Our automation team keeps fitting small dip-coating lines into our own plants, and people still lower the work into the tanks by hand. We need an overhead rail hoist carrier. It drives itself along a monorail hung from the ceiling, stops over a tank, lowers the work and brings it up again. Plan for 30 sets a year, each one carrier with its own track. It's a middle-priced machine: cost counts, but a dropped load would cost us more.

It lifts 50 kg, hung as an upright flat panel across the track, at least 500 mm wide and 400 high, and the panel mustn't spin. The track is a U: two 2 m straights, 2 m apart, joined by a half circle, with its underside 3 m above the floor. The work's lower edge has to go from 1.6 m above the floor down to 0.4 m. Lift at 4.5 m/min or faster, travel at 12 or faster. There are two stations on each straight. Stop within 15 mm of them, and allow for tanks that end up 25 mm either way from the drawing. The carrier has to stay within 400 mm of the track's centre line on both sides, curve included. The whole set, without the work, must stay under 350 kg. A second carrier may share the track later.

You get 400 V three-phase and 450 W of running power. The air is damp, so drives and enclosures need IP55. There must be an emergency stop in reach from the floor, a power cut mustn't drop the load, and whatever the load hangs on must be replaceable with the carrier on the track. Our shop does sheet metal, welding and machining. It can't bend heavy sections, and nobody will pay for moulds or dies at this volume. Two fitters put each set up with hand tools.

The designer's answer:

**What the hook can do to the ceiling**

The payload is 50 kg. I allow 10 kg for the hanger and 5 kg for a panel, so the hoist lifts 65 kg, or 638 N. The harder case is work caught under a tank rim while the motor pulls. That pull depends on the motor I choose, so I settle the hoist first.

A single hook on a chain hoist is the cheap answer, but one fall lets a wide panel turn. I use two 4 mm stainless ropes. Each runs from a drum round a sheave and back up to the frame. That makes four falls, spread 160 mm along the track by the sheaves, and the spread resists spinning. It also gives a 2:1 reduction.

The drum has a pitch diameter of 100, or 25 rope diameters. The load needs 638 / 2 x 0.05 = 16 N m there. A 0.18 kW motor on a 40:1 worm reducer gives 1.27 x 40 x 0.63 = 32 N m at 33.75 rpm, which is 5.3 m/min at the hook. Its peak of 58 N m pulls 58 / 0.05 x 2 = 2.3 kN on a caught load, or 580 N a fall. Rope of this kind breaks at roughly 8 kN.

With 85 kg of carrier above the hook, the beam sees about 3.2 kN in that case. In normal work it sees 150 kg, or 1.5 kN.

**A beam that nobody has to bend**

A rolled I-beam would need section rolls for the 1 m radius, which the shop lacks. I weld the beam from S235 plate instead. The curved flanges are cut flat by laser as quarter rings, and only the 6 mm web strip is rolled. The section is 150 deep with 75 x 8 flanges. It weighs 15.7 kg/m, or 112 kg for 7.1 m.

Posts on the straights stand 900 apart, but the span from there into the curve is 1,460. There 3.2 kN bends the beam by 3,150 x 1,460 / 4 = 1.15 kN m, only 12 MPa on a section modulus of 97,000 mm³, twist aside. The wheels decide the flange thickness. A wheel at 1.6 kN stands 24 mm out from the web. If about 60 mm of flange shares it, that is 60 MPa.

The curve is the less certain part. Between its two posts run 1.8 m of beam, whose apex lies 384 mm outside the line between them, so the beam twists. I make the posts from 101.6 x 4 tube and want a load test there. Before that, the twist and its pull on the posts' M8 foot bolts must be calculated.

**Getting round a 1 m radius**

Two swivelling bogies would take the curve easily but add length and joints. One rigid trolley with a wheelbase of 168 sets each wheel only 84 / 1,000 rad, or 5 degrees, askew to the track. I give the wheel flanges 4 mm of play and a 3 mm taper to take that up.

The wheels are 65 mm, turned from C45, each on two 6002 bearings and a stub axle. The axle bends most at its 14 mm seat in the side plate. There 1.6 kN at 31 mm gives about 180 MPa on a caught load, still below the yield of C45. That leaves out the nut's preload in the 9.4 mm thread relief behind the seat, and fatigue at its sharp shoulder. Both have to be worked out before release.

One 47-tooth gear drives both wheels on the inner side of the loop. They run at the same speed in the curve, so nothing scrubs between them, while the outer pair idles. The teeth are cut into the wheels' rims, which saves two gears. The price is that toothed rims also guide along the beam's edge, so they will wear there; a trial run has to show how long they last.

A 0.09 kW motor with a 20:1 reducer gives 7.6 N m at the wheels, or 230 N, at 15.3 m/min. Grip is the real limit: at a friction of 0.15 the driven pair passes on about 70 N empty and 110 N loaded. A one-second ramp needs about 37 and 60 N, so an inverter sets the ramp. In the curve the askew wheels and the collectors add drag, which I still have to set against the grip.

The hook hangs 14 mm inside the front axle, so no downward pull on it can tip the trolley. Sleeves on the two load pins stand 2 mm under the beam and stop tipping from other causes. Four drop stops hang 4 mm above the runway and catch the carrier if a wheel fails.

**Fitting inside 400 mm**

A motor in line with the drum, behind a reducer 106 long, would end 115 + 106 + 222 = 443 mm from the centre line. A worm reducer turns the motor upright beside the beam. The control box, 650 long, lies across the track behind the hoist, where it also balances part of the load. The widest point on a straight is the fitter's stop button at 362. In the curve the box's corner swings out to about 363, and the wheels' play can add 4 x 320 / 168 = 8 there.

**Ropes that stay where they belong**

The drum is turned from thick S355 tube, its halves grooved with opposite hands. The 1.5 m of lift takes 9.5 turns, and three more stay on at the bottom. A polyamide bar stands 3.5 mm off the grooves' crests, so a 4 mm rope cannot climb out. Under the sheaves a half-round guard does the same with a 2 mm gap.

The fixed ends hang on an equaliser with a long tail. When the ropes go slack the tail tips away from a sensor. The clamps at the drum have hexagon screws that a ring spanner reaches from the frame's open front, so the ropes are changed in place.

A geared limit switch sets the top, the bottom and the dip heights. A lever switch 15 mm past the top stop is the upper final limit.

**Power and stations**

A trailing cable would tangle as soon as a second carrier came. I use bought conductor bars, four poles above three, with nine sprung collectors. Earth and the station signal have two each.

Steel flags 220 long on the web are read by two switches 200 apart. The first switch comes on 210 before the station, and the ramp to creep speed takes 119. Both are on only within 10 mm of the station. The flags slide 30 each way in slots.

Both brakes are spring-applied. The wall station's stop button kills the bars, and only its start button restores them.

**Making and putting it up**

At thirty sets, nearly everything is laser-cut, folded, sawn or turned, with no dedicated tools. The frame is one S235 weldment, and its lugs are drilled in line after welding. The box is mostly 1.5 mm sheet, with foam gaskets.

The beam is hung and levelled on its ceiling studs, then the bars go on. The carrier runs on at an open end before the end stops are bolted in. Collectors, ropes and hanger follow. The travel gearmotor comes off from outside, because its screws stay in the plate as studs. I expect the drum to come out for the hoist gearmotor.

**Check against the brief**

- Payload 50 kg: met by the hoist, at half of its rated torque; not yet shown for the wheel axles and the track's curve, which is also to be load-tested.
- Panel size: met, 570 x 450. Spin: resisted by the four falls, to be tested.
- Work's lower edge: met, from 1.81 m down to 0.31 m above the floor.
- Speeds: met, 5.3 and 15.3 m/min at rated motor speed; for travel in the curve not yet shown, as the drag there is still to be set against the grip.
- Stopping within 15 mm: to be tested; the switches' window is 10 each way.
- Stations: met, two station flags on each straight. Tank positions: met, 30 each way.
- Width: met, about 371 at worst, with the wheels' play.
- Mass: met, 310 kg by estimate, panel included.
- 450 W: met, with both motors running. At rated load and an assumed 65 % efficiency they take 415 W, of which 145 W is lost. The work asks only 180 x 16 / 32 = 90 W of the hoist motor and 90 x 60 / 230 = 23 W of the travel motor. With those losses in full and 60 W for the 24 V supply, which feeds brakes and controls, that makes 318 W. At 55 % efficiency it would be 394 W.
- IP55: the motors are rated for it; the box is to be tested. The conductor bars are open and are not IP55. A collector needs an open groove, so I ask the buyer whether bars 3 m up may stay so.
- Power cut and emergency stop: met by the spring brakes and the wall station. The hoist's brake holds 2.5 x 40 = 100 N m at the drum, where the load asks 16, and the stop button is 1.54 m above the floor.
- Replacing on the track what the load hangs on: met for the ropes; to be tested for the equaliser, the sheaves and the drum; not yet met for the load pins and the wheels, where a way to hold the carrier up meanwhile is still to be designed.
- Second carrier: the bars allow it, but the look-ahead sensor sees only forwards and in a straight line, so it needs an interlock. The added carrier also needs its own ceiling allowance.
- The shop's limits: met; no heavy section is bent, and none of our own pieces needs a mould or die.
- Two fitters with hand tools: missed. The beam's joints are welded, so it goes up as one piece of 112 kg and needs lifting gear. The joints must be bolted, so that the heaviest piece weighs 2 x 15.7 = 31 kg; their strength and the wheels' passage have to be worked out, and nothing may stand out under the beam, where the sleeves pass with 2 mm to spare. The carrier's 85 kg still needs a hand-cranked lift, and I ask the buyer whether that counts as a hand tool.
- Cost: not costed; the parts must be priced before release.

Three more trade-offs remain. At full speed a loaded carrier brings 0.5 x 150 x 0.255² = 4.9 J to the end of the track. The end switches should stop it first, but switches can fail, so the rubber buffer takes that blow alone, with the drive still pushing at 110 N. A 30 x 20 buffer would be squeezed to half its length. I use 40 x 40. At an assumed modulus of 3.5 MPa its 38 mm of rubber has 3.5 x 1,257 / 38 = 116 N/mm, so it gives 10 mm and pushes with 1.2 kN. The end stop, a 50 x 50 x 6 angle, takes that 29 mm under the beam, which makes 1,200 x 29 / 312 = 112 MPa across its bolt holes, about half the yield of S235. The rubber's modulus varies, so I will test the buffer. The crossbar hangs only 166 mm above the panel, so deeper immersion wets the hanger. I ask the buyer how deep the work goes; if deeper, the rods must be longer. Slack-rope detection relies on the tail's weight and needs a trial at the bottom of the lift.

The model below still lacks:

- Bolted beam joints. It can't be released without them.
- A way to hold the carrier up while its load pins or wheels are changed. The brief asks for that too.

design.py (build123d, millimetres) builds the pieces and their assembly, and ends with product, the parts list, where each made piece names the folder of its shop programs. Its other words: bodies: what moves as one, the first standing still; joins: how the copies of a body hold; joints: a tree, each at 0 in the pose drawn; stops: copies that meet at the end of a range; couples: gears, screws, belts and cables; followers: pushed along until they touch; springs: their two ends; cables: drawn only; order: each copy with the way it comes from, and how far; show: about six seconds of the product at work; stands: false if it is held, hung or bolted down; mounted: what a wall, door or bench holds; carries: the load of its use; yearly: how many are made in a year; spec: the ratings, loads, sizes and flows of such a product; drives: what moves each axis; tools: tool points with their payload. Part 1 of 4:

FILE: design.py
"""Overhead rail hoist carrier: a driven trolley, a four-fall rope hoist and its control box, on a U of monorail.

x runs along the near straight, y to the inside of the loop, z up; the origin is under the hook,
level with the lower edge of the raised work, and the tanks lie below it.
"""

import math
from collections import namedtuple

from build123d import *


# ---- Track
BEAM_Z = 1525  # underside of the beam
BEAM_H, FLANGE_W, FLANGE_T, WEB_T = 150, 75, 8, 6
BEAM_TOP, RUNWAY_Z = BEAM_Z + BEAM_H, BEAM_Z + FLANGE_T
WEB_H = BEAM_H - 2 * FLANGE_T
CURVE_X, CURVE_R = 10, 1000
STRAIGHT = 2000
GAUGE = 22  # screw lines of the flanges, from the web's middle
POST_AT, POST_ANGLE = (800, 1700), 38  # from the curve along the straights; into the curve
ARM_AT, ARM_ANGLES = (60, 980, 1900), (50, 84)
POST_D, POST_WALL, COLLAR_D = 101.6, 4, 114.3
COLLAR_SEAT, COLLAR_BORE = 102, 103  # where it is welded on the stub, and where the raw tube slips in
FOOT_L, FOOT_W, FOOT_T, FOOT_PITCH = 170, 120, 10, 140
STUB_H, COLLAR_H, COLLAR_LAP = 105, 75, 20
CROSS_BOLT_H = 48  # above the collar's lower edge
COLLAR_Z = FOOT_T + STUB_H - COLLAR_LAP
POST_Z, POST_H = FOOT_T + STUB_H + 5, 360
CEILING_W, CEILING_PITCH, ANCHOR_SLOT = 180, 130, (14, 30)
ANGLE, ANGLE_T = 60, 6  # the bar arms and the outrigger
STOP_W, STOP_T, STOP_L, STOP_HOLE = 50, 6, 70, 30
FLAG_L, FLAG_W, FLAG_H, FLAG_PITCH, FLAG_SET = 220, 20, 25, 120, 30  # FLAG_SET: how far a flag slides each way in the web, to suit its tank
STATION_X, STATION_Z = (-780, -1370), 1648  # on both straights
END_RUN, END_Z = 170, 1620  # END_RUN: from the end limit to the buffer; the carrier stops within 131
LINE_X, LINE_Z, LINE_W, LINE_H, LINE_D = -2455, 120, 160, 220, 110  # the line station, on a wall or column, 1.6 m above the floor
LINE_BUTTON, LINE_GLANDS = (-35, -55), (40, -40)

# ---- Conductor bars: multi-pole, 20 mm pitch
POLE_PITCH = 20
BAR_FACE, BAR_T, BAR_GROOVE, COPPER_W = 200, 17, 8, 11  # outside the beam's middle
BAR_BACK = BAR_FACE - BAR_T
COPPER_BACK, COPPER_FACE = BAR_BACK + 3, BAR_BACK + 5.5
POWER_POLES, POWER_Z, SIGNAL_POLES, SIGNAL_Z = 4, 1632, 3, 1531
CLIP_T, CLIP_W = 9, 24
END_CAP, END_FEED = (24, 10), (40, 90)  # thickness and length
LEG_FACE, LEG_T, LEG_H = BAR_BACK - CLIP_T, 8, 180
LEG_SLOT = 20  # the bars are set to the shoes' height in these
POLE_Z = [z + POLE_PITCH * ((n - 1) / 2 - k) for n, z in ((POWER_POLES, POWER_Z), (SIGNAL_POLES, SIGNAL_Z)) for k in range(n)]

# ---- Trolley
TROLLEY_X, WHEELBASE, TRAVEL = -70, 168, 1600
WHEEL_D, WHEEL_W, RIM_W, FLANGE_PLAY = 65, 36, 10, 4  # FLANGE_PLAY: at the treads, set by the washers on the load pins
RIM_TAPER = 3  # lets the wheels' flanges pass through the curves
MODULE, WHEEL_TEETH, GEAR_TEETH, BACKLASH = 2, 42, 47, 0.16
RIM_D, GEAR_D = MODULE * (WHEEL_TEETH + 2), MODULE * (GEAR_TEETH + 2)
AXLE_Z = RUNWAY_Z + WHEEL_D / 2
GEAR_RISE = math.sqrt((MODULE * (WHEEL_TEETH + GEAR_TEETH) / 2) ** 2 - (WHEELBASE / 2) ** 2)
GEAR_Z = AXLE_Z + GEAR_RISE
RIM_Y = (FLANGE_W + FLANGE_PLAY) / 2 + RIM_TAPER + RIM_W  # the wheels' outer faces
SIDE_Y, SIDE_T, SIDE_L = 58, 8, 300  # inner face, thickness and length of the side plates
SIDE_OUT = SIDE_Y + SIDE_T
WHEEL_SHOULDER, WHEEL_CLEAR = 14, 26  # the bearings' shoulder, from the outer face; the bore behind it
AXLE_COLLAR, AXLE_SEAT, AXLE_THREAD, AXLE_OUT, AXLE_SOCKET = 20, 14, 12, 20, 6
DROP_X, DROP_Y, DROP_H, DROP_GAP = 140, 19, 30, 4  # the drop stops reach over the runway, and catch the trolley if a wheel fails
GEAR_HUB_D, GEAR_W, GEAR_COLLAR = 30, 22, 18
PIN_D, PIN_HOLE, PIN_THREAD, PIN_PITCH, PIN_OUT, PIN_SOCKET = 20, 20.25, 16, 100, 26, 8
SLEEVE_D, SLEEVE_BORE, SLEEVE_L = 30, 20.5, 93  # 1 shorter than the gap between the welded lugs
PIN_Z = BEAM_Z - 2 - SLEEVE_D / 2  # the sleeves stand just under the beam and stop the trolley from tipping
STATION_PITCH, END_PITCH = 200, 250  # between the two station sensors, and between the two end sensors
SENSOR_L, SENSOR_GAP, SENSOR_HOLE = 60, 4, 12.5
BUFFER_D, BUFFER_H, BUFFER_Z = 40, 40, 1496  # takes a loaded carrier at full speed if the end switches fail
MOTOR_DIP = 3  # degrees about the gear shaft: the travel motor's tail passes under the posts' feet in the curves

# ---- Control box
BOX_L, BOX_H, BOX_W, BOX_Z, BOX_BACK = 650, 250, 225, 1345, -165
BOX_FRONT = BOX_BACK - BOX_W
SKIN, DOOR_W, RIM_T, RIM_FACE, SEAL_GAP = 1.5, 24, 2, 15, 4
SHELL_L, SHELL_H = BOX_L - 5, BOX_H - 8  # the door's top flange swings past the roof with 1.5 to spare
SHELL_UNDER = BOX_Z - SHELL_H / 2
RIM_L, RIM_H = SHELL_L - SKIN, SHELL_H - SKIN
SHELL_W = BOX_W - SKIN - SEAL_GAP - RIM_T
DOOR_SEAL_T, COVER_SEAL_T = 6, 3  # soft closed-cell foam, before it is squeezed by a third
LATCH_Y, CATCH_X = 260, 19  # two toggle latches on the roof draw the door on to its gasket with 255 N each; CATCH_X: from the door's face
LATCH_REACH, LATCH_THROW, LATCH_PIVOT, LATCH_BAIL, LATCH_STUDS = 19.5, 6, 11, 9, (-47, -59)  # the bail pulls 2 under the pivot, past dead centre
LATCH_X = BOX_FRONT + CATCH_X + LATCH_REACH
HINGE_D, HINGE_L, HINGE_Y, HINGE_KEEL, HINGE_ANGLE = 12, 84, 240, 8, 150  # HINGE_ANGLE: from the axis to the door's edge
HINGE_Z = SHELL_UNDER - HINGE_KEEL
HINGE_X = BOX_FRONT + DOOR_W - HINGE_KEEL * math.cos(math.radians(HINGE_ANGLE))
STAY_DOOR, STAY_WALL, STAY_POST = (-372, 1276), (-345, 1330), 20  # the friction stay's two pins, as (x, z)
STAY_W, STAY_T, STAY_FROM, STAY_TO = 18, 2.5, 55, 147  # its slot ends where the door lies level
SPACER_OD, WAVE_T = 8, 0.5  # spacers under the screws of stay and cover; the stay's wave washers
KEEPER_Y = HINGE_Y + HINGE_L / 2 + 5.5  # a screw head that keeps the open door from sliding off its pins
NAME_L, NAME_H, NAME_T, NAME_UP = 100, 28, 2, 72
COVER_L, COVER_W, COVER_X, COVER_EDGE, COVER_GAP = 560, 150, 95, 11, 2  # COVER_X: from the box's back; sleeves on the screws keep the gap
COVER_SCREWS = [(x, y) for x in (COVER_EDGE - COVER_W / 2, COVER_W / 2 - COVER_EDGE) for y in [k * (COVER_L / 2 - COVER_EDGE) / 2 for k in range(-2, 3)]]
# Inside the box and on its back, as (y, height above its middle)
BOX_SCREWS = [(y, z) for y in (-135, 135) for z in (-65, 95)]
STANDOFFS = [(y, z) for y in (-290, 290) for z in (-60, 95)]
GLAND_Y, GLAND_UP = {"supply": -265, "sensors": -215, "limits": 190, "hoist": 235, "travel": 280}, -95
STANDOFF_H, CHASSIS_L, CHASSIS_H, CHASSIS_T, CHASSIS_UP = 16, 596, 176, 2, 16
CHASSIS_X = BOX_BACK - STANDOFF_H - CHASSIS_T
RAIL_Y, RAIL_L, RAIL_UP, RAIL_H, RAIL_SCREWS = 5, 432, 25, 7.5, (-190, 210)
INVERTER_Y, INVERTER_SCREWS = -250, [(-26, 58), (26, -58)]
BOARD_Y, BOARD_W, BOARD_H, BOARD_T, BOARD_CORNER, BOARD_LIFT = 261, 70, 90, 1.6, 2, 10
BOARD_HOLES = [(x, y) for x in (5 - BOARD_W / 2, BOARD_W / 2 - 5) for y in (5 - BOARD_H / 2, BOARD_H / 2 - 5)]
BUTTON_X, BUTTON_UP, KEY_UP = 95, 45, -20  # the fitter's stop button and key switch in the far end, from the box's back
Device = namedtuple("Device", "y w h d poles")
SUPPLY = Device(-192, 32, 125, 102, 3)
BREAKER = Device(-147, 54, 85, 72, 3)
PHASE = Device(-109, 18, 90, 65, 3)
SAFETY = Device(-87, 22.5, 99, 114, 4)
CONTACTOR = Device(-51, 45, 77, 86, 4)
PROTECTOR = Device(-5, 45, 89, 78, 3)
REVERSER = Device(64, 90, 58, 57, 8)
CONTROLLER = Device(146, 72, 90, 58, 10)
TERMINALS = Device(201, 36, 48, 40, 7)

# ---- Frame
FRAME_TOP, TOP_T, BACK_T, BACK_W, BACK_Z = 1470, 6, 8, 300, 1260
FRAME_UNDER, FRAME_FRONT = FRAME_TOP - TOP_T, 140
CHEEK_Y, CHEEK_T = 110, 5
CHEEK_OUT = CHEEK_Y + CHEEK_T
CHEEK_FOOT_X, CHEEK_FOOT_Y = 30, 152
LUG_L, LUG_H, LUG_T, LUG_Y = 180, 46, 8, SIDE_Y - 3  # LUG_Y: outer face, one washer inside the side plate
BUFFER_PLATE_T = 8
LEAD_CLIP_X, LEAD_CLIP_Z = 20, 1418  # screw of the clip that holds the trolley's sensor leads clear of the bar legs
TRAY_X, TRAY_L, TRAY_W, TRAY_H, TRAY_T, TRAY_Z = 114, 274, 500, 36, 2, 1255
TRAY_FLOOR = TRAY_Z + TRAY_T
TRAY_SCREWS = [(x, y) for x in (50, 120) for y in (-140, 140)]
GROMMETS = [(8, -135), (164, -20), (225, 25)]
HUB_BOX_X, HUB_BOX_Y, HUB_BOX_L, HUB_BOX_W, HUB_BOX_H = 92, -201, 216, 86, 50  # the sensors' terminal box, in the tray
HUB_BOX_SCREWS = [(HUB_BOX_X + x, HUB_BOX_Y) for x in (-90, 90)]
EYE_X, EYE_Y, EYE_SCREWS = 225, -20, (-15, 15)  # the look-ahead sensor under the tray
LIMIT_W, LIMIT_T, LIMIT_L, LIMIT_X, LIMIT_Z = 40, 4, 260, -31, 1198  # the limit bar and its corner
LIMIT_SCREWS, LIMIT_SCREW_Z = (78, 98), 1222
TAB_T, TAB_TOP, STRIP_Z, STRIP_END = 4, 1234, 1147, 115
EYE_TOP_X, EYE_TOP_Z = 76, 1105  # the upper limit sensor's face
SWITCH_Y, SWITCH_Z, SWITCH_W, SWITCH_T = 65, 1181, 30, 16
SWITCH_SCREWS = [(-9, 9), (9, -9)]
LEVER_X, LEVER_SWING = -100, 25  # the final limit lever's shaft; it gives way by 35 over the block

# ---- Collectors
UPRIGHT_X, UPRIGHT_Y, UPRIGHT_W, UPRIGHT_TOP = -72, -290, 16, 1682
OUTRIGGER_Z, OUTRIGGER_END = 1460, -335
PAD_W, PAD_T, PAD_EDGE, PAD_BOLTS = 50, 6, 11, (-27, 42)  # the inner bolt stands clear of the collectors
PIVOT_X, PIVOT_Y, SWIVEL_Y, SPRING_X, SPRING_L, SPRING_D = 18, 17, 1.5, 18, 24, 9
HEAD_X, HEAD_BACK, SHOE_L, SHOE_LEAD = 217, 40, 70, 22  # the head's pin, from the arm's pivot and behind the shoe's face
HEAD_Y = -COPPER_FACE - UPRIGHT_Y - PIVOT_Y - HEAD_BACK
ARM_SWING, HEAD_SWING = (-4, 12), (-10, 10)  # from where they stand on a straight
TANDEM = (4, 5)  # the poles that have a backward arm as well: earth, and the station signal
JUNCTION_Y, JUNCTION_W, JUNCTION_T, JUNCTION_H, JUNCTION_SCREWS, JUNCTION_EARTH = -265, 50, 40, 96, (18, 40), 74

# ---- Hoist
DRUM_X, DRUM_Z, DRUM_PITCH_D, DRUM_L, DRUM_BORE = 76, 1380, 100, 160, 81.6
DRUM_SEAT, DRUM_SEAT_L = 84, 7  # bored in both ends, to centre the hubs
ROPE_D, GROOVE_PITCH, GROOVE_DEPTH, GROOVE_FROM, GROOVE_TO = 4, 4.5, 1.5, 11, 73
DRUM_ROOT = DRUM_PITCH_D - ROPE_D
DRUM_D, DRUM_LAND = DRUM_ROOT + 2 * GROOVE_DEPTH, DRUM_ROOT - 1  # the grooves run out over the lands
ROPE_Y = 26  # where the ropes leave the drum as drawn, and where they end
HUB_D, HUB_T, HUB_BOSS, HUB_L, HUB_SPIGOT, HUB_SCREW = 138, 6, 40, 24, 6, 15
ROPE_HOLE_D, ROPE_HOLE_R, ROPE_HOLE_ANGLE = 20, 53, 80  # angles from the side opposite the key
CLAMP_R, CLAMP_ANGLE, CLAMP_L, CLAMP_W, CLAMP_H, CLAMP_PITCH, CLAMP_GROOVE = 45, 25, 30, 14, 7, 18, 3.6
SHAFT_D, SHAFT_NEAR, STUB_D, STUB_L, STUB_FLAT = 20, -152, 12, 16, 4
DRUM_KEY_Y = DRUM_L / 2 + 9
GUIDE_L, GUIDE_W, GUIDE_H, GUIDE_PITCH = 150, 20, 31, 100  # the rope cannot pass between the guide and the grooves' crests
UNIT_PITCH, UNIT_T = 90, 12  # flange bearing UCFL204
ROCKER_X, ROCKER_Z, ROCKER_W, ROCKER_T, ROCKER_FROM, ROCKER_TO, ROCKER_PIN = -124, 1432, 20, 35, -75, 35, 10  # ROCKER_T: along the pin; it gives the tail its weight
SLACK_Z = ROCKER_Z + 6  # the slack-rope sensor faces the tail's upper edge, so a small tip uncovers it
FORK_T, FORK_W, FORK_GAP = 6, 30, ROCKER_T + 1
DEAD_DROP, DEAD_L, DEAD_W, DEAD_PIN = 26, 60, 13.5, 6  # the ropes' swaged forks, which swing on eye bolts under the equaliser
ACCESS_D = 20  # holes in the near cheek for a driver to the hoist's bolts
LIFT_UP, LIFT_DOWN, OVERRUN = 335, 1165, 15  # OVERRUN: from the top stop to the final limit; the hoist stops within 8

# ---- Bought worm gearmotors NMRV 030 and 040 with output flange FA, and IEC B14 motors with spring-applied brakes
Gearmotor = namedtuple("Gearmotor", "ratio offset length under over width hollow bore face flange thick recess pcd hole spigot reach neck fins motor box high brake entry")
TRAVEL_DRIVE = Gearmotor(20, 30, 80, 40, 57, 56, 63, 14, 54.5, 70, 6, 50, 68, 6.5, 25, 55, 80, 110, 172, 72, 95, 56, 1)
HOIST_DRIVE = Gearmotor(40, 40, 100, 50, 71.5, 71, 78, 18, 67, 95, 7, 60, 87, 9, 40, 70, 90, 122, 190, 80, 104, 76, -1)
RECESS_L, RING_WALL = 4, 2.5  # a ring centres each flange's H8 recess in its plate
BRAKE_L, CAM_PITCH = 32, 75  # CAM_PITCH: the screws of the geared limit switch

# ---- Hanger
SHEAVE_Z, SHEAVE_PITCH_D, SHEAVE_D, SHEAVE_W, SHEAVE_CLEAR = 720, 160, 170, 24, 38
SPACER_L, SPACER_D, BLOCK_PLAY = 10.8, 26, 0.4  # BLOCK_PLAY: on both sides of each welded cheek
BLOCK_D, BLOCK_T, GUARD_T = 178, 6, 2
DRAIN_D = 8  # at the sheave guard's lowest point
TRUNNION_D, TRUNNION_DROP, TRUNNION_END, TRUNNION_TAP = 36, 43, 93, 22
SHIM_T = 1  # the room between each trunnion and its welded lug, shimmed to suit
CROSSBAR_LUG_Y = TRUNNION_END + SHIM_T + BLOCK_T / 2
CROSSBAR_Z, CROSSBAR_L, CROSSBAR_W, CROSSBAR_T = 616, 430, 100, 10
STRIKER_BACK, STRIKER_FRONT, STRIKER_W, STRIKER_T, STRIKER_ANGLE = 85, 180, 40, 6, 9
STRIKER_Y = CROSSBAR_LUG_Y + (BLOCK_T + STRIKER_T) / 2
ROD_Y, ROD_FOOT, LONG_ROD, SHORT_ROD = (67, 200), 435, 250, 210
PANEL_L, PANEL_H, PANEL_W, PANEL_T = 570, 450, 30, 2

# ---- Standard parts
PITCH = {3: 0.5, 4: 0.7, 5: 0.8, 6: 1, 8: 1.25, 10: 1.5, 12: 1.75, 16: 2}
CLEAR = {3: 3.4, 4: 4.5, 5: 5.5, 6: 6.6, 8: 9, 10: 11, 12: 13.5}
HEXAGON = {4: (7, 2.8, 3.2), 5: (8, 3.5, 4.7), 6: (10, 4, 5.2), 8: (13, 5.3, 6.8), 10: (16, 6.4, 8.4), 12: (18, 7.5, 10.8), 16: (24, 10, 14.8)}  # across flats, head, nut
SINK_D = 13.4  # countersink for ISO 10642 M6
CAP_HEAD = {4: 7, 5: 8.5, 6: 10, 8: 13}
WASHER = {6: (6.4, 12, 1.6), 8: (8.4, 16, 1.6), 10: (10.5, 20, 2), 12: (13, 24, 2.5), 16: (17, 30, 3), 20: (21, 37, 3)}
LARGE_WASHER = (5.3, 15, 1)  # ISO 7093 M5
CLINCH = {4: (5.4, 7.9), 5: (6.4, 8.7)}  # shank and body
STANDOFF = {3: 4.2, 5: 7.1}
STUD_FLANGE, SEAL_RING_T = 1, 1  # weld stud M6, bonded seal M8
KEYWAY = {14: (5, 3, 2.3), 18: (6, 3.5, 2.8), 20: (6, 3.5, 2.8)}  # DIN 6885 by shaft: width, depth in the shaft and in the hub
Bearing = namedtuple("Bearing", "bore od w rim")
WHEEL_BEARING, SHEAVE_BEARING = Bearing(15, 32, 9, 20.4), Bearing(20, 47, 14, 28.6)  # 6002, 6204
Circlip = namedtuple("Circlip", "groove t slot lug b hole wide gap")  # DIN 471 and 472, by shaft or bore
CIRCLIP = {6: Circlip(5.7, 0.7, 0.8, 2.7, 1.3, 1.2, 2.4, 1.8), 10: Circlip(9.6, 1, 1.1, 3.3, 1.8, 1.5, 3, 2.4),
           14: Circlip(13.4, 1, 1.1, 3.5, 2.1, 1.7, 3.4, 3.3), 15: Circlip(14.3, 1, 1.1, 3.6, 2.2, 1.7, 3.4, 3.3),
           18: Circlip(17, 1.2, 1.3, 3.9, 2.4, 2, 4, 3.6), 20: Circlip(19, 1.2, 1.3, 4, 2.6, 2, 4, 3.6),
           32: Circlip(33.7, 1.2, 1.3, 5.4, 3.2, 2.5, 5, 6.6), 47: Circlip(49.5, 1.75, 1.85, 6.4, 4.4, 2.5, 5, 7.3)}
SLIP = 0.04  # taken off a shaft that slides into its bore
LEAD = 0.5  # lead-in chamfer

WHEEL_SEAT, SHEAVE_SEAT = WHEEL_BEARING.od - 0.02, SHEAVE_BEARING.od - 0.08  # press fits for the turning outer rings, N7 in steel
WHEEL_CLIP = WHEEL_SHOULDER + 2 * WHEEL_BEARING.w
SHEAVE_Y = SHEAVE_BEARING.w / 2 + SPACER_L
BLOCK_Y = 2 * SHEAVE_Y + BLOCK_PLAY  # the cheeks' inner faces
BLOCK_OUT = BLOCK_Y + BLOCK_T
GEAR_HOLLOW = [SIDE_OUT + TRAVEL_DRIVE.face + s * TRAVEL_DRIVE.hollow / 2 - RIM_Y for s in (-1, 1)]  # along the gear shaft
DRUM_HOLLOW = [CHEEK_OUT + HOIST_DRIVE.face + s * HOIST_DRIVE.hollow / 2 for s in (-1, 1)]
GEAR_KEYS = [(-GEAR_W / 2, 16), (sum(GEAR_HOLLOW) / 2, 25)]  # middle and length
DRUM_KEYS = [(-DRUM_KEY_Y, 25, SHAFT_D), (DRUM_KEY_Y, 25, SHAFT_D), (sum(DRUM_HOLLOW) / 2, 32, HOIST_DRIVE.bore)]
STUB_Y = DRUM_HOLLOW[1] + 4
CAM_Y = CHEEK_OUT + HOIST_DRIVE.face + HOIST_DRIVE.width / 2
STOP_X = TROLLEY_X - LUG_L / 2 - BUFFER_H - TRAVEL
FLAGS = [(x, STATION_Z) for x in STATION_X] + [(TROLLEY_X - TRAVEL + END_RUN - (END_PITCH + FLAG_L) / 2, END_Z)]
STAY_Y = SHELL_L / 2 - STAY_POST - LARGE_WASHER[2]  # the stay's outer face

X, Y, Z = Vector(1, 0, 0), Vector(0, 1, 0), Vector(0, 0, 1)
CUT, SIDES = Mode.SUBTRACT, (-1, 1)


# ---------------------------------------------------------------- Features

def at(x, y, z, axis=Z, across=None):
    """A place with its own z along axis, and its own x along across."""
    return Location(Plane((x, y, z), across or (Y if abs(axis.X) > 0.9 else X), axis))


def polar(r, angle):
    return r * math.cos(math.radians(angle)), r * math.sin(math.radians(angle))


def block(x0, x1, y0, y1, z0, z1, mode=Mode.ADD):
    with Locations(((x0 + x1) / 2, (y0 + y1) / 2, (z0 + z1) / 2)):
        Box(abs(x1 - x0), abs(y1 - y0), abs(z1 - z0), mode=mode)


def rods(d, points, z0, z1, plane=Plane.XY, mode=Mode.ADD):
    with Locations(*[plane.location * Pos(x, y, (z0 + z1) / 2) for x, y in points]):
        Cylinder(d / 2, abs(z1 - z0), mode=mode)


def rod(d, z0, z1, plane=Plane.XY, mode=Mode.ADD):
    rods(d, [(0, 0)], z0, z1, plane, mode)


def holes(d, points, z0=-30, z1=30, plane=Plane.XY):
    rods(d, points, z0, z1, plane, CUT)


def slots(width, length, points, angle=0, plane=Plane.XY):
    with BuildSketch(plane) as sketch:
        with Locations(*points):
            SlotOverall(length, width, rotation=angle)
    extrude(sketch.sketch, 30, both=True, mode=CUT)


def outline(corners, plane=Plane.XY):
    """A sketch through corners (x, y), or (x, y, radius) where they are rounded."""
    with BuildSketch(plane) as sketch:
        with BuildLine():
            Polyline(*[c[:2] for c in corners], close=True)
        make_face()
        for x, y, radius in (c for c in corners if len(c) == 3):
            fillet(sketch.vertices().sort_by_distance((x, y, 0))[0], radius)
    return sketch.sketch


def slab(length, width, t, radius, x=0, y=0, z=0, mode=Mode.ADD):
    """A plate with round corners, from z up."""
    extrude(outline([(x + i * length / 2, y + j * width / 2, radius) for i, j in ((1, 1), (-1, 1), (-1, -1), (1, -1))], Plane.XY.offset(z)), t, dir=Z, mode=mode)


def turned(corners, mode=Mode.ADD):
    """A body of revolution about z, from its half section (diameter, z)."""
    revolve(outline([(c[0] / 2, *c[1:]) for c in corners], Plane.XZ), Axis.Z, mode=mode)


def sleeve(d, bore, length):
    turned([(bore + 2 * LEAD, 0), (d, 0), (d, length), (bore + 2 * LEAD, length), (bore, length - LEAD), (bore, LEAD)])


def groove(d, z, way):
    """The corners of a circlip's groove in diameter d; the ring bears on what ends at z, and lies beyond it in the given way."""
    clip = CIRCLIP[round(d)]
    low, high = sorted((z, z + way * clip.slot))
    return [(d, low), (clip.groove, low), (clip.groove, high), (d, high)]


def shaft_keyway(d, middle, length):
    width, depth, _ = KEYWAY[d]
    with BuildSketch(Plane.YZ.offset(d / 2 - depth)) as slot:
        with Locations((0, middle)):
            SlotOverall(length, width, rotation=90)
    extrude(slot.sketch, 2 * depth, mode=CUT)


def hub_keyway(d, z0, z1):
    width, _, depth = KEYWAY[d]
    block(0, d / 2 + depth, -width / 2, width / 2, z0, z1, CUT)


def socket_hole(flats):
    """The diameter of the hole that a hexagon socket is broached in, and its depth to the rim and to the point."""
    d, deep = flats + 0.1, flats + 2
    return d, deep, deep + d / 2 * math.tan(math.radians(20))


def key_socket(flats, end, way):
    """For an ISO 2936 key, which holds a stud while its lock nut is run on."""
    d, deep, point = socket_hole(flats)
    turned([(0, end), (d, end), (d, end + way * deep), (0, end + way * point)], CUT)
    hexagon(flats, *sorted((end, end + way * flats)), CUT)


def angle_bar(leg, wall, length):
    """Equal angle along z, with its legs along +x and +y."""
    extrude(outline([(0, 0), (leg, 0), (leg, wall), (wall, wall), (wall, leg), (0, leg)]), length, dir=Z)


def pan(length, width, height, t):
    """A sheet on z = 0 with four edges folded up; their inner corners meet, for welding."""
    x, y, bend = length / 2, width / 2, 2 * t
    for half, other, plane in ((x, y, Plane.XZ), (y, x, Plane.YZ)):
        extrude(outline([(-half, bend + 1), (-half, 0, bend), (half, 0, bend), (half, bend + 1), (half - t, bend + 1), (half - t, t, t), (t - half, t, t), (t - half, bend + 1)], plane), other - bend, both=True)
    for s in SIDES:
        block(s * x, s * (x - t), t + 0.2 - y, y - t - 0.2, bend + 1, height)
        block(t + 0.2 - x, x - t - 0.2, s * y, s * (y - t), bend + 1, height)


def teeth(count):
    """Involute teeth of 20 degrees, the first on +x."""
    pitch = MODULE * count / 2
    base, root, tip = pitch * math.cos(math.radians(20)), pitch - 1.25 * MODULE, pitch + MODULE

    def half(r):
        involute = [math.tan(a) - a for a in (math.radians(20), math.acos(min(base / r, 1)))]
        return math.degrees((math.pi * MODULE - BACKLASH * 2) / 4 / pitch + involute[0] - involute[1])

    with BuildSketch() as tooth:
        with BuildLine():
            for s in SIDES:
                ThreePointArc(*[polar(r, s * half(r)) for r in (root, pitch, tip)])
            ThreePointArc(*[polar(tip, s * half(tip)) for s in (-1, 0, 1)])
            Polyline(polar(root, half(root)), (root - 2, 0), polar(root, -half(root)))
        make_face()
    with BuildSketch() as sketch:
        Circle(root)
        with PolarLocations(0, count):
            add(tooth.sketch)
        fillet([v for v in sketch.vertices() if math.isclose(math.hypot(v.X, v.Y), root, abs_tol=0.01)], 0.5)  # left by the hob's tip
    return sketch.sketch


def flange_screws(drive, turn=0):
    return [polar(drive.pcd / 2, 45 + turn + 90 * k) for k in range(4)]


# ---------------------------------------------------------------- Track

def on_curve(angle):
    """A place on the beam's middle line, from the curve's centre: x along the track, y inward."""
    return Rot(0, 0, angle) * Pos(0, -CURVE_R)


FOOT_SCREWS = [(x * FOOT_PITCH / 2, y * GAUGE) for x in SIDES for y in SIDES]
ARM_SCREWS = [(0, y * GAUGE) for y in SIDES]
FLAG_SCREWS = [(x * FLAG_PITCH / 2, 0) for x in SIDES]


def make_straight_top():
    with BuildPart() as flange:
        block(-STRAIGHT, 0, -FLANGE_W / 2, FLANGE_W / 2, 0, FLANGE_T)
        holes(8, [(x - s, y) for s in POST_AT for x, y in FOOT_SCREWS] + [(x - s, y) for s in ARM_AT for x, y in ARM_SCREWS])
    return flange.part


def make_straight_runway():
    with BuildPart() as flange:
        block(-STRAIGHT, 0, -FLANGE_W / 2, FLANGE_W / 2, 0, FLANGE_T)
        holes(8, [(STOP_X - STOP_HOLE - CURVE_X, y) for _, y in ARM_SCREWS])
    return flange.part


def make_straight_web():
    with BuildPart() as web:
        block(-STRAIGHT, 0, -WEB_T / 2, WEB_T / 2, 0, WEB_H)
        slots(CLEAR[6], 2 * FLAG_SET + CLEAR[6], [(x - CURVE_X + along, z - RUNWAY_Z) for x, z in FLAGS for along, _ in FLAG_SCREWS], plane=Plane.XZ)
    return web.part


def quarter(width, height):
    revolve(outline([(-CURVE_R - width / 2, 0), (width / 2 - CURVE_R, 0), (width / 2 - CURVE_R, height), (-CURVE_R - width / 2, height)], Plane.YZ), Axis.Z, 90)


def make_curve_top():
    with BuildPart() as flange:
        quarter(FLANGE_W, FLANGE_T)
        holes(8, FOOT_SCREWS, plane=Plane(on_curve(POST_ANGLE)))
        for angle in ARM_ANGLES:
            holes(8, ARM_SCREWS, plane=Plane(on_curve(angle)))
    return flange.part


def make_curve_runway():
    with BuildPart() as flange:
        quarter(FLANGE_W, FLANGE_T)
    return flange.part


def make_curve_web():
    with BuildPart() as web:
        quarter(WEB_T, WEB_H)
    return web.part


def make_post_foot():
    with BuildPart() as foot:
        slab(FOOT_L, FOOT_W, FOOT_T, 10)
        holes(11, FOOT_SCREWS)
    return foot.part


def make_post_stub():
    with BuildPart() as stub:
        rod(POST_D, 0, STUB_H)
        rod(POST_D - 2 * POST_WALL, 0, STUB_H, mode=CUT)
    return stub.part


def make_post_collar():
    with BuildPart() as collar:
        turned([(COLLAR_SEAT + 2 * LEAD, 0), (COLLAR_D, 0), (COLLAR_D, COLLAR_H), (COLLAR_BORE + 2 * LEAD, COLLAR_H), (COLLAR_BORE, COLLAR_H - LEAD), (COLLAR_BORE, COLLAR_LAP + 2), (COLLAR_SEAT, COLLAR_LAP), (COLLAR_SEAT, LEAD)])
        holes(12.5, [(0, CROSS_BOLT_H)], -COLLAR_D, COLLAR_D, Plane.YZ)
    return collar.part


def make_post_tube():
    with BuildPart() as tube:
        rod(POST_D, 0, POST_H)
        rod(POST_D - 2 * POST_WALL, 0, POST_H, mode=CUT)
        holes(12.5, [(0, COLLAR_Z + CROSS_BOLT_H - POST_Z)], -POST_D, POST_D, Plane.YZ)
    return tube.part


def make_ceiling_plate():
    with BuildPart() as plate:
        slab(CEILING_W, CEILING_W, FOOT_T, 10)
        # It is levelled between nuts on four M12 ceiling studs, which take up 25 each way
        slots(*ANCHOR_SLOT, [(x * CEILING_PITCH / 2, y * CEILING_PITCH / 2) for x in SIDES for y in SIDES], 90)
    return plate.part


def make_bar_arm():
    """Angle from the beam's inner edge, at z = 0, out to the bars."""
    with BuildPart() as arm:
        angle_bar(ANGLE, ANGLE_T, LEG_FACE + FLANGE_W / 2)
        holes(CLEAR[8], [(FLANGE_W / 2 + y, ANGLE / 2) for _, y in ARM_SCREWS], plane=Plane.ZX)
    return arm.part


def make_bar_leg():
    with BuildPart() as leg:
        extrude(outline([(-ANGLE / 2, 0), (-ANGLE / 2, -LEG_H, 5), (ANGLE / 2, -LEG_H, 5), (ANGLE / 2, 0)]), LEG_T, dir=Z)
        slots(CLEAR[6], LEG_SLOT, [(0, z - BEAM_TOP) for z in (POWER_Z, SIGNAL_Z)], 90)
    return leg.part


def make_end_stop():
    with BuildPart() as stop:
        angle_bar(STOP_W, STOP_T, STOP_L)
        holes(CLEAR[8], [(STOP_L / 2 + y, STOP_HOLE) for _, y in ARM_SCREWS], plane=Plane.ZX)
    return stop.part


def make_station_flag():
    with BuildPart() as flag:
        block(-FLAG_L / 2, FLAG_L / 2, -FLAG_W / 2, FLAG_W / 2, 0, FLAG_H)
        holes(6, FLAG_SCREWS)
    return flag.part


# ---------------------------------------------------------------- Trolley

AXLES = [(s * WHEELBASE / 2, 0) for s in SIDES]
SENSORS = [(s * pitch / 2, z - AXLE_Z) for pitch, z in ((STATION_PITCH, STATION_Z), (END_PITCH, END_Z)) for s in SIDES]
PIN_HOLES = [(s * PIN_PITCH / 2, PIN_Z - AXLE_Z) for s in SIDES]


def side_plate(top):
    """From the middle between the axles: x along the track, y up; top is the right half of its upper edge."""
    right = [(80, PIN_Z - AXLE_Z - 27, 15), (SIDE_L / 2, -30, 15), *top]
    extrude(outline(right + [(-x, y, r) for x, y, r in reversed(right)]), SIDE_T, dir=Z)
    holes(AXLE_SEAT, AXLES)
    holes(PIN_HOLE, PIN_HOLES)


def make_idle_plate():
    with BuildPart() as plate:
        side_plate([(SIDE_L / 2, 60, 15), (115, 100, 15), (82, 100, 12), (60, 38, 12)])  # a horn at each end carries two sensors
        holes(SENSOR_HOLE, SENSORS)
    return plate.part


def make_drive_plate():
    with BuildPart() as plate:
        side_plate([(SIDE_L / 2, 30, 15), (80, 30, 10), (50, 95, 12)])
        holes(TRAVEL_DRIVE.spigot, [(0, GEAR_RISE)])
        with Locations(*[(x, GEAR_RISE + y, SIDE_T) for x, y in flange_screws(TRAVEL_DRIVE, MOTOR_DIP)]):
            CounterSinkHole(3, SINK_D / 2, counter_sink_angle=90)  # tapped: the screws stay in as studs, and the gearmotor comes off from outside
    return plate.part


def make_drop_stop():
    """From the side plate's inner face: x towards the web, y up."""
    reach = SIDE_Y - DROP_Y
    with BuildPart() as lug:
        extrude(outline([(0, 0), (reach, 0, 3), (reach, DROP_H / 2, 5), (0, DROP_H)]), SIDE_T / 2, both=True)
    return lug.part


def make_register_ring(drive):
    """z = 0 on the plate that carries the reducer."""
    spigot, seat, bore, top = drive.spigot - SLIP, drive.recess - SLIP, drive.spigot - 2 * RING_WALL, RECESS_L - 0.2
    with BuildPart() as ring:
        turned([(bore + 2 * LEAD, -RECESS_L), (spigot - 2 * LEAD, -RECESS_L), (spigot, LEAD - RECESS_L), (spigot, 0), (seat, 0), (seat, top - LEAD), (seat - 2 * LEAD, top), (bore, top), (bore, LEAD - RECESS_L)])
    return ring.part


def wheel_body():
    bore = WHEEL_SEAT
    turned([(WHEEL_CLEAR + 2 * LEAD, 0), (RIM_D, 0), (RIM_D, RIM_W), (WHEEL_D, RIM_W + RIM_TAPER), (WHEEL_D, WHEEL_W - 1), (WHEEL_D - 2, WHEEL_W), (bore + 2 * LEAD, WHEEL_W), (bore, WHEEL_W - LEAD),
            *groove(bore, WHEEL_CLIP, 1)[::-1], (bore, WHEEL_SHOULDER), (WHEEL_CLEAR, WHEEL_SHOULDER), (WHEEL_CLEAR, LEAD)])


def make_plain_wheel():
    with BuildPart() as wheel:
        wheel_body()
        chamfer(wheel.edges().filter_by(GeomType.CIRCLE).group_by(SortBy.RADIUS)[-1], 1)
    return wheel.part


def make_gear_wheel():
    with BuildPart() as wheel:
        wheel_body()
        extrude(teeth(WHEEL_TEETH), WHEEL_W, dir=Z, mode=Mode.INTERSECT)
    return wheel.part


def make_wheel_axle():
    """In the wheel's coordinates: z = 0 at its outer face."""
    plate, d = RIM_Y - SIDE_Y, WHEEL_BEARING.bore
    step, end, seat = plate - SIDE_T + 1, plate - SIDE_T - AXLE_OUT, AXLE_SEAT - SLIP / 2
    with BuildPart() as axle:
        turned([(0, end), (AXLE_THREAD - 2.4, end), (AXLE_THREAD, end + 1.2), (AXLE_THREAD, step - 3), (AXLE_THREAD - 2.6, step - 3), (AXLE_THREAD - 2.6, step), (seat - 2 * LEAD, step), (seat, step + LEAD),
                (seat, plate), (AXLE_COLLAR, plate), (AXLE_COLLAR, WHEEL_SHOULDER), (d, WHEEL_SHOULDER), *groove(d, WHEEL_CLIP, 1), (d, WHEEL_W - LEAD), (d - 2 * LEAD, WHEEL_W), (0, WHEEL_W)])
        key_socket(AXLE_SOCKET, end, 1)
    return axle.part


def make_drive_gear():
    d = TRAVEL_DRIVE.bore
    with BuildPart() as gear:
        extrude(teeth(GEAR_TEETH), RIM_W, dir=Z)
        turned([(0, RIM_W), (GEAR_HUB_D, RIM_W), (GEAR_HUB_D, GEAR_W - 1), (GEAR_HUB_D - 2, GEAR_W), (0, GEAR_W)])
        turned([(0, 0), (d + 2 * LEAD, 0), (d, LEAD), (d, GEAR_W - LEAD), (d + 2 * LEAD, GEAR_W), (0, GEAR_W)], CUT)
        hub_keyway(d, 0, GEAR_W)
    return gear.part


def make_gear_shaft():
    """z = 0 where the gear bears on the collar; the reducer's hollow shaft lies towards +z."""
    d, first, last = TRAVEL_DRIVE.bore - SLIP / 2, -GEAR_W - 4, GEAR_HOLLOW[1] + 4
    with BuildPart() as shaft:
        turned([(0, first), (d - 2 * LEAD, first), (d, first + LEAD), *groove(d, -GEAR_W, -1), (d, 0), (GEAR_COLLAR, 0), (GEAR_COLLAR, GEAR_HOLLOW[0]), (d, GEAR_HOLLOW[0]),
                *groove(d, GEAR_HOLLOW[1], 1), (d, last - LEAD), (d - 2 * LEAD, last), (0, last)])
        for middle, length in GEAR_KEYS:
            shaft_keyway(TRAVEL_DRIVE.bore, middle, length)
    return shaft.part


def make_load_pin():
    step, end = SIDE_OUT - 1.5, SIDE_OUT + PIN_OUT
    half = [(PIN_D, step - 1), (PIN_D - 2, step), (PIN_THREAD - 3, step), (PIN_THREAD - 3, step + 3), (PIN_THREAD, step + 3), (PIN_THREAD, end - 1.5), (PIN_THREAD - 3, end), (0, end)]
    with BuildPart() as pin:
        turned([(d, -z) for d, z in reversed(half)] + half)
        for s in SIDES:
            key_socket(PIN_SOCKET, s * end, -s)
    return pin.part


def make_pin_sleeve():
    with BuildPart() as tube:
        sleeve(SLEEVE_D, SLEEVE_BORE, SLEEVE_L)
    return tube.part


# ---------------------------------------------------------------- Frame

def cheek(side):
    """From the drum's axis: x along the track, y up; the outer face is on z = 0 and the foot is folded towards side."""
    floor, back, bar = TRAY_FLOOR - DRUM_Z, BOX_BACK + BACK_T - DRUM_X, LIMIT_X - LIMIT_T - DRUM_X
    top, front, heel, arch, toe = FRAME_UNDER - DRUM_Z, FRAME_FRONT - DRUM_X, CHEEK_FOOT_X - DRUM_X, TRAY_Z + TRAY_H + 9 - DRUM_Z, LIMIT_Z + LIMIT_T - DRUM_Z
    knee, reach = floor + 3 * CHEEK_T, side * (CHEEK_FOOT_Y - CHEEK_OUT)
    extrude(outline([(back, top), (back, arch - 20), (bar - 28, toe + 24, 10), (bar - 28, toe), (bar, toe), (bar, arch, 10), (heel, arch, 10), (heel, knee), (front, knee), (front, top)]), CHEEK_T, dir=-side * Z)
    extrude(outline([(knee, 0), (floor + CHEEK_T, 0, CHEEK_T), (floor + CHEEK_T, reach), (floor, reach), (floor, -side * CHEEK_T, 2 * CHEEK_T), (knee, -side * CHEEK_T)], Plane.YZ.offset(heel)), front - heel, dir=X)
    holes(5, [(side * (y - CHEEK_OUT), x - DRUM_X) for x, y in TRAY_SCREWS if y > 0], floor - 1, knee, Plane.ZX)
    slab(70, 80, 4 * CHEEK_T, 15, -125, -15, -2 * CHEEK_T, CUT)  # hand hole to the equaliser


def make_near_cheek():
    with BuildPart() as plate:
        cheek(1)
        holes(SHAFT_D + 16, [(0, 0)])
        holes(ACCESS_D, flange_screws(HOIST_DRIVE))
        holes(CLEAR[10], [(0, s * UNIT_PITCH / 2) for s in SIDES])
        holes(SENSOR_HOLE, [(ROCKER_X - DRUM_X, SLACK_Z - DRUM_Z)])
        holes(5, [(LEAD_CLIP_X - DRUM_X, LEAD_CLIP_Z - DRUM_Z)])
    return plate.part


def make_far_cheek():
    with BuildPart() as plate:
        cheek(-1)
        holes(HOIST_DRIVE.spigot + 0.3, [(0, 0)])
        holes(CLEAR[8], flange_screws(HOIST_DRIVE))
    return plate.part


def make_top_plate():
    front, side = FRAME_FRONT + 6, CHEEK_OUT + 6
    with BuildPart() as plate:
        extrude(outline([(BOX_BACK, -side), (front, -side, 6), (front, side, 6), (BOX_BACK, side)]), TOP_T, dir=Z)
        holes(CLEAR[6], [(DRUM_X, s * GUIDE_PITCH / 2) for s in SIDES])
    return plate.part


def make_back_plate():
    """From the box's middle: x across the track, y up."""
    low, top = BACK_Z - BOX_Z, FRAME_UNDER - BOX_Z
    with BuildPart() as plate:
        slab(BACK_W, top - low, BACK_T, 8, 0, (top + low) / 2)
        slab(2 * CHEEK_Y - 50, top - low - 60, BACK_T, 15, 0, (top + low) / 2, 0, CUT)
        holes(8, BOX_SCREWS)
    return plate.part


def make_frame_lug():
    pins = [(s * PIN_PITCH / 2, PIN_Z - FRAME_TOP) for s in SIDES]
    with BuildPart() as lug:
        extrude(outline([(-LUG_L / 2, 0), (LUG_L / 2, 0), (LUG_L / 2, LUG_H, 3), (-LUG_L / 2, LUG_H, 3)]), LUG_T, dir=Z)
        rods(40, pins, 0, LUG_T)
        holes(PIN_HOLE, pins)
    return lug.part


def make_buffer_plate():
    with BuildPart() as plate:
        block(LUG_T - LUG_Y, LUG_Y - LUG_T, 0, LUG_H - 3, 0, BUFFER_PLATE_T)
        holes(8, [(0, BUFFER_Z - FRAME_TOP)])
    return plate.part


def make_outrigger():
    """Angle from its free end, at z = 0, to the near cheek; x is along the track and y down."""
    with BuildPart() as arm:
        angle_bar(ANGLE, ANGLE_T, -CHEEK_OUT - OUTRIGGER_END)
        holes(6, [(UPRIGHT_Y + y - OUTRIGGER_END, ANGLE / 2) for y in PAD_BOLTS], plane=Plane.ZX)
        holes(CLEAR[5], [(down, JUNCTION_Y - OUTRIGGER_END) for down in JUNCTION_SCREWS], plane=Plane.YZ)
    return arm.part


def make_limit_bar():
    with BuildPart() as bar:
        angle_bar(LIMIT_W, LIMIT_T, LIMIT_L)
        holes(CLEAR[4], [(LIMIT_SCREW_Z - LIMIT_Z, LIMIT_L / 2 + s * y) for s in SIDES for y in LIMIT_SCREWS], plane=Plane.YZ)
    return bar.part


def make_equaliser_lug():
    top = FRAME_UNDER - ROCKER_Z
    with BuildPart() as lug:
        rod(FORK_W, 0, FORK_T)
        block(-FORK_W / 2, FORK_W / 2, 0, top, 0, FORK_T)
        holes(ROCKER_PIN + 0.3, [(0, 0)])
    return lug.part


def make_upright():
    foot = OUTRIGGER_Z + PAD_T
    with BuildPart() as bar:
        block(-UPRIGHT_W / 2, UPRIGHT_W / 2, -UPRIGHT_W / 2, UPRIGHT_W / 2, 0, UPRIGHT_TOP - foot)
        holes(CLEAR[5], [(0, z - foot) for z in POLE_Z], plane=Plane.XZ)
    return bar.part


def make_upright_foot():
    with BuildPart() as foot:
        slab(PAD_W, PAD_BOLTS[1] - PAD_BOLTS[0] + 2 * PAD_EDGE, PAD_T, 6, y=sum(PAD_BOLTS) / 2)
        holes(CLEAR[6], [(0, y) for y in PAD_BOLTS])
    return foot.part


def make_tray():
    with BuildPart() as tray:
        pan(TRAY_L, TRAY_W, TRAY_H, TRAY_T)
        slab(56, 144, TRAY_T, 10, DRUM_X + 36 - TRAY_X, 0, 0, CUT)  # the ropes' window
        for d, points in ((CLEAR[5], TRAY_SCREWS), (12, GROMMETS), (CLEAR[4], HUB_BOX_SCREWS + [(EYE_X + x, EYE_Y) for x in EYE_SCREWS])):
            holes(d, [(x - TRAY_X, y) for x, y in points])
    return tray.part


def make_sensor_bracket():
    """From the back of the limit bar, level with the strip's underside; y = 0 under the sensor."""
    height, reach, knee, near, far = TAB_TOP - STRIP_Z, STRIP_END - LIMIT_X, 25, -15, 35
    with BuildPart() as bracket:
        extrude(outline([(0, height), (0, 0, 2 * TAB_T), (knee, 0), (knee, TAB_T), (TAB_T, TAB_T, TAB_T), (TAB_T, height)], Plane.XZ.offset(-near)), far - near, dir=Y)
        extrude(outline([(knee, near), (reach, near, 5), (reach, -near, 5), (knee + 20, -near), (knee, far)]), TAB_T, dir=Z)
        holes(SENSOR_HOLE, [(EYE_TOP_X - LIMIT_X, 0)])
        holes(4, [(STRIKER_Y - y, LIMIT_SCREW_Z - STRIP_Z) for y in LIMIT_SCREWS], -1, TAB_T + 1, Plane.YZ)
    return bracket.part


def make_switch_tab():
    """From the switch's middle: x across the track, y up."""
    low, top = -SWITCH_W / 2 - 1, TAB_TOP - SWITCH_Z
    with BuildPart() as tab:
        slab(62, top - low, TAB_T, 3, 14, (top + low) / 2)
        holes(4, [(y - SWITCH_Y, LIMIT_SCREW_Z - SWITCH_Z) for y in LIMIT_SCREWS] + SWITCH_SCREWS)
        holes(10, [(0, 0)])
    return tab.part


# ---------------------------------------------------------------- Hoist

GROOVE_TIP, GROOVE_ANGLE = 1.7, 80
GROOVE_START, GROOVE_TURNS = ROPE_Y - 4 * GROOVE_PITCH, 15
DRUM_HALF = [(DRUM_LAND, GROOVE_FROM), (DRUM_D, GROOVE_FROM), (DRUM_D, GROOVE_TO), (DRUM_LAND, GROOVE_TO), (DRUM_LAND, DRUM_L / 2),
             (DRUM_SEAT + 2 * LEAD, DRUM_L / 2), (DRUM_SEAT, DRUM_L / 2 - LEAD), (DRUM_SEAT, DRUM_L / 2 - DRUM_SEAT_L), (DRUM_BORE, DRUM_L / 2 - DRUM_SEAT_L)]
DRUM_SECTION = [(d, -z) for d, z in reversed(DRUM_HALF)] + DRUM_HALF


def make_drum():
    """Grooved left-handed on the +z side and right-handed on the other."""
    root, rise = DRUM_ROOT / 2, GROOVE_DEPTH + 0.1
    flank = GROOVE_TIP / 2 + rise * math.tan(math.radians(GROOVE_ANGLE / 2))
    with BuildPart() as cutter:
        with BuildLine() as path:
            Helix(GROOVE_PITCH, GROOVE_PITCH, DRUM_ROOT / 2, lefthand=True)
        sweep(outline([(root, -GROOVE_TIP / 2), (root + rise, -flank), (root + rise, flank), (root, GROOVE_TIP / 2)], Plane.XZ), path.line, is_frenet=True)
    with BuildPart() as drum:
        turned(DRUM_SECTION)
        for first in range(2):
            left = [Pos(0, 0, GROOVE_START + k * GROOVE_PITCH) * cutter.part for k in range(first, GROOVE_TURNS, 2)]
            add(left + [turn.mirror(Plane.XY) for turn in left], mode=CUT)
    return drum.part


CLAMP_SCREWS = [polar(CLAMP_R + i * CLAMP_PITCH / 2, 180 + j * CLAMP_ANGLE) for i in SIDES for j in SIDES]
ROPE_HOLES = [polar(ROPE_HOLE_R, 180 + s * ROPE_HOLE_ANGLE) for s in SIDES]


def make_drum_hub():
    spigot = DRUM_SEAT - 1.5 * SLIP
    with BuildPart() as hub:
        turned([(SHAFT_D + 2 * LEAD, -HUB_SPIGOT), (spigot - 2, -HUB_SPIGOT), (spigot, 1 - HUB_SPIGOT), (spigot, 0), (HUB_D, 0), (HUB_D, HUB_T), (HUB_BOSS, HUB_T), (HUB_BOSS, HUB_L - 1),
                (HUB_BOSS - 2, HUB_L), (SHAFT_D + 2 * LEAD, HUB_L), (SHAFT_D, HUB_L - LEAD), (SHAFT_D, LEAD - HUB_SPIGOT)])
        hub_keyway(SHAFT_D, -HUB_SPIGOT, HUB_L)
        holes(6, [(0, HUB_SCREW)], 0, HUB_BOSS, Plane.YZ)
        holes(ROPE_HOLE_D, ROPE_HOLES)
        holes(5, CLAMP_SCREWS)
    return hub.part


def make_drum_shaft():
    d, neck, stub, end = SHAFT_D - SLIP, HOIST_DRIVE.bore - SLIP / 2, STUB_D - SLIP, STUB_Y + STUB_L
    with BuildPart() as shaft:
        turned([(0, SHAFT_NEAR), (d - 2, SHAFT_NEAR), (d, SHAFT_NEAR + 1), (d, DRUM_HOLLOW[0] - 0.3), (d - 0.6, DRUM_HOLLOW[0]), (neck, DRUM_HOLLOW[0]), *groove(neck, DRUM_HOLLOW[1], 1), (neck, STUB_Y - LEAD),
                (neck - 2 * LEAD, STUB_Y), (stub, STUB_Y), (stub, end - LEAD), (stub - 2 * LEAD, end), (0, end)])
        for middle, length, seat in DRUM_KEYS:
            shaft_keyway(seat, middle, length)
        block(STUB_FLAT, STUB_D, -STUB_D, STUB_D, STUB_Y + 2, end, CUT)  # drives the geared limit switch
    return shaft.part


def make_rope_clamp():
    """Its hexagon screws take a ring spanner from the frame's open front, so that the ropes are changed with the drum in place."""
    with BuildPart() as clamp:
        block(-CLAMP_L / 2, CLAMP_L / 2, -CLAMP_W / 2, CLAMP_W / 2, 0, CLAMP_H)
        block(-ROPE_D / 2, ROPE_D / 2, -CLAMP_W, CLAMP_W, 0, CLAMP_GROOVE, CUT)  # shallower than the rope, which it squeezes
        holes(CLEAR[5], [(s * CLAMP_PITCH / 2, 0) for s in SIDES])
    return clamp.part


def make_rope_guide():
    with BuildPart() as guide:
        block(-GUIDE_W / 2, GUIDE_W / 2, -GUIDE_L / 2, GUIDE_L / 2, -GUIDE_H, 0)
        holes(6, [(0, s * GUIDE_PITCH / 2) for s in SIDES], -GUIDE_H, 0)
    return guide.part

def make_equaliser():
    """Its long tail tips away from the slack-rope sensor when the ropes stop pulling."""
    with BuildPart() as bar:
        block(-ROCKER_T / 2, ROCKER_T / 2, ROCKER_FROM, ROCKER_TO, -ROCKER_W / 2, ROCKER_W / 2)
        holes(ROCKER_PIN, [(0, 0)], plane=Plane.YZ)
        holes(CLEAR[6], [(0, s * ROPE_Y) for s in SIDES])
    return bar.part


def make_equaliser_pin():
    d, grip = ROCKER_PIN - 1.5 * SLIP, FORK_GAP + 2 * FORK_T + 0.5
    with BuildPart() as pin:
        turned([(0, -3), (15, -3), (16, LEAD - 3), (16, 0), (d, 0), *groove(d, grip, 1), (d, grip + 4 - LEAD), (d - 2 * LEAD, grip + 4), (0, grip + 4)])
    return pin.part


# ---------------------------------------------------------------- Control box: x across the track, y up, z from the back towards the door

def make_box_shell():
    """The back and both ends."""
    w, bend = SHELL_L / 2, 2 * SKIN
    with BuildPart() as shell:
        extrude(outline([(-w, SHELL_W), (-w, 0, bend), (w, 0, bend), (w, SHELL_W), (w - SKIN, SHELL_W), (w - SKIN, SKIN, SKIN), (SKIN - w, SKIN, SKIN), (SKIN - w, SHELL_W)], Plane.XZ), SHELL_H / 2 - SKIN, both=True)
        holes(CLEAR[8], BOX_SCREWS)
        holes(STANDOFF[5], STANDOFFS)
        holes(16.2, [(-y, GLAND_UP) for y in GLAND_Y.values()])
        holes(22.5, [(BUTTON_UP, BUTTON_X), (KEY_UP, BUTTON_X)], -SHELL_L, 0, Plane.YZ)
        holes(STANDOFF[5], [(STAY_WALL[1] - BOX_Z, BOX_BACK - STAY_WALL[0])], -SHELL_L, 0, Plane.YZ)
    return shell.part


def box_lid():
    """x from the back towards the door."""
    extrude(outline([(0, -SHELL_L / 2, 2 * SKIN), (SHELL_W, -SHELL_L / 2), (SHELL_W, SHELL_L / 2), (0, SHELL_L / 2, 2 * SKIN)]), SKIN, dir=Z)


def make_box_roof():
    with BuildPart() as roof:
        box_lid()
        holes(4, [(BOX_BACK - LATCH_X + x, s * LATCH_Y) for s in SIDES for x in LATCH_STUDS])
    return roof.part


def make_box_floor():
    with BuildPart() as floor:
        box_lid()
        slab(COVER_W - 4 * COVER_EDGE, COVER_L - 4 * COVER_EDGE, SKIN, 10, COVER_X, mode=CUT)
        holes(CLINCH[4][0], [(COVER_X + x, y) for x, y in COVER_SCREWS])
        holes(CLINCH[5][0], [(BOX_BACK - HINGE_X, -KEEPER_Y)])
    return floor.part


def make_box_rim():
    with BuildPart() as rim:
        slab(RIM_L, RIM_H, RIM_T, 2)
        slab(SHELL_L - 2 * RIM_FACE, SHELL_H - 2 * RIM_FACE, RIM_T, 8, mode=CUT)
    return rim.part


def make_door():
    with BuildPart() as door:
        pan(BOX_L, BOX_H, DOOR_W, SKIN)
    return door.part


def make_stay_lug():
    """From the door's inner face."""
    pin = STAY_DOOR[0] - BOX_FRONT - SKIN
    with BuildPart() as lug:
        extrude(outline([(0, -10), (pin + 8, -10, 8), (pin + 8, 10, 8), (0, 10)]), TAB_T, dir=Z)
        holes(5, [(pin, 0)])
    return lug.part


def make_door_stay():
    """From its pin on the door. A wave washer presses it at each pin, so that the door is lowered by hand."""
    wide = SPACER_OD + 0.3
    with BuildPart() as stay:
        slab(STAY_TO + STAY_W, STAY_W, STAY_T, 8, STAY_TO / 2)
        holes(wide, [(0, 0)])
        slots(wide, STAY_TO - STAY_FROM + wide, [((STAY_FROM + STAY_TO) / 2, 0)])
    return stay.part


def make_door_gasket():
    with BuildPart() as gasket:
        slab(RIM_L - 2, RIM_H - 2, DOOR_SEAL_T, 4)
        slab(SHELL_L - 2 * RIM_FACE, SHELL_H - 2 * RIM_FACE, DOOR_SEAL_T, 8, mode=CUT)
    return gasket.part


def make_nameplate():
    with BuildPart() as plate:
        slab(NAME_L, NAME_H, NAME_T, 2)
    return plate.part


def make_bottom_cover():
    with BuildPart() as cover:
        slab(COVER_W, COVER_L, SKIN, 6)
        holes(CLEAR[4], COVER_SCREWS)
    return cover.part


def make_cover_gasket():
    with BuildPart() as gasket:
        slab(COVER_W, COVER_L, COVER_SEAL_T, 6)
        slab(COVER_W - 4 * COVER_EDGE, COVER_L - 4 * COVER_EDGE, COVER_SEAL_T, 10, mode=CUT)
        holes(SPACER_OD + 0.2, COVER_SCREWS)
    return gasket.part


CHASSIS_NUTS = [(-y, RAIL_UP) for y in RAIL_SCREWS] + [(x - INVERTER_Y, RAIL_UP + y) for x, y in INVERTER_SCREWS]
BOARD_POSTS = [(x - BOARD_Y, RAIL_UP + y) for x, y in BOARD_HOLES]


def make_mounting_plate():
    with BuildPart() as plate:
        slab(CHASSIS_L, CHASSIS_H, CHASSIS_T, 4, 0, CHASSIS_UP)
        holes(CLEAR[5], STANDOFFS)
        holes(CLINCH[4][0], CHASSIS_NUTS)
        holes(STANDOFF[3], BOARD_POSTS)
    return plate.part


def make_relay_board():
    with BuildPart() as board:
        slab(BOARD_W, BOARD_H, BOARD_T, BOARD_CORNER)
        holes(3.2, BOARD_HOLES)
    return board.part


# ---------------------------------------------------------------- Hanger

def make_block_cheek():
    with BuildPart() as disc:
        rod(BLOCK_D, 0, BLOCK_T)
        holes(SHEAVE_BEARING.bore + 0.3, [(0, 0)])
    return disc.part


def make_sheave_guard():
    r = BLOCK_D / 2
    with BuildPart() as guard:
        revolve(outline([(r - GUARD_T, -BLOCK_Y), (r, -BLOCK_Y), (r, BLOCK_Y), (r - GUARD_T, BLOCK_Y)], Plane.XZ), Axis.Z, 180)
        holes(DRAIN_D, [(0, 0)], 0, BLOCK_D, Plane.ZX)
    return guard.part


SHEAVE_GROOVE, SHEAVE_FLARE = 2.2, 3  # the rope groove's radius, and how far each flank opens
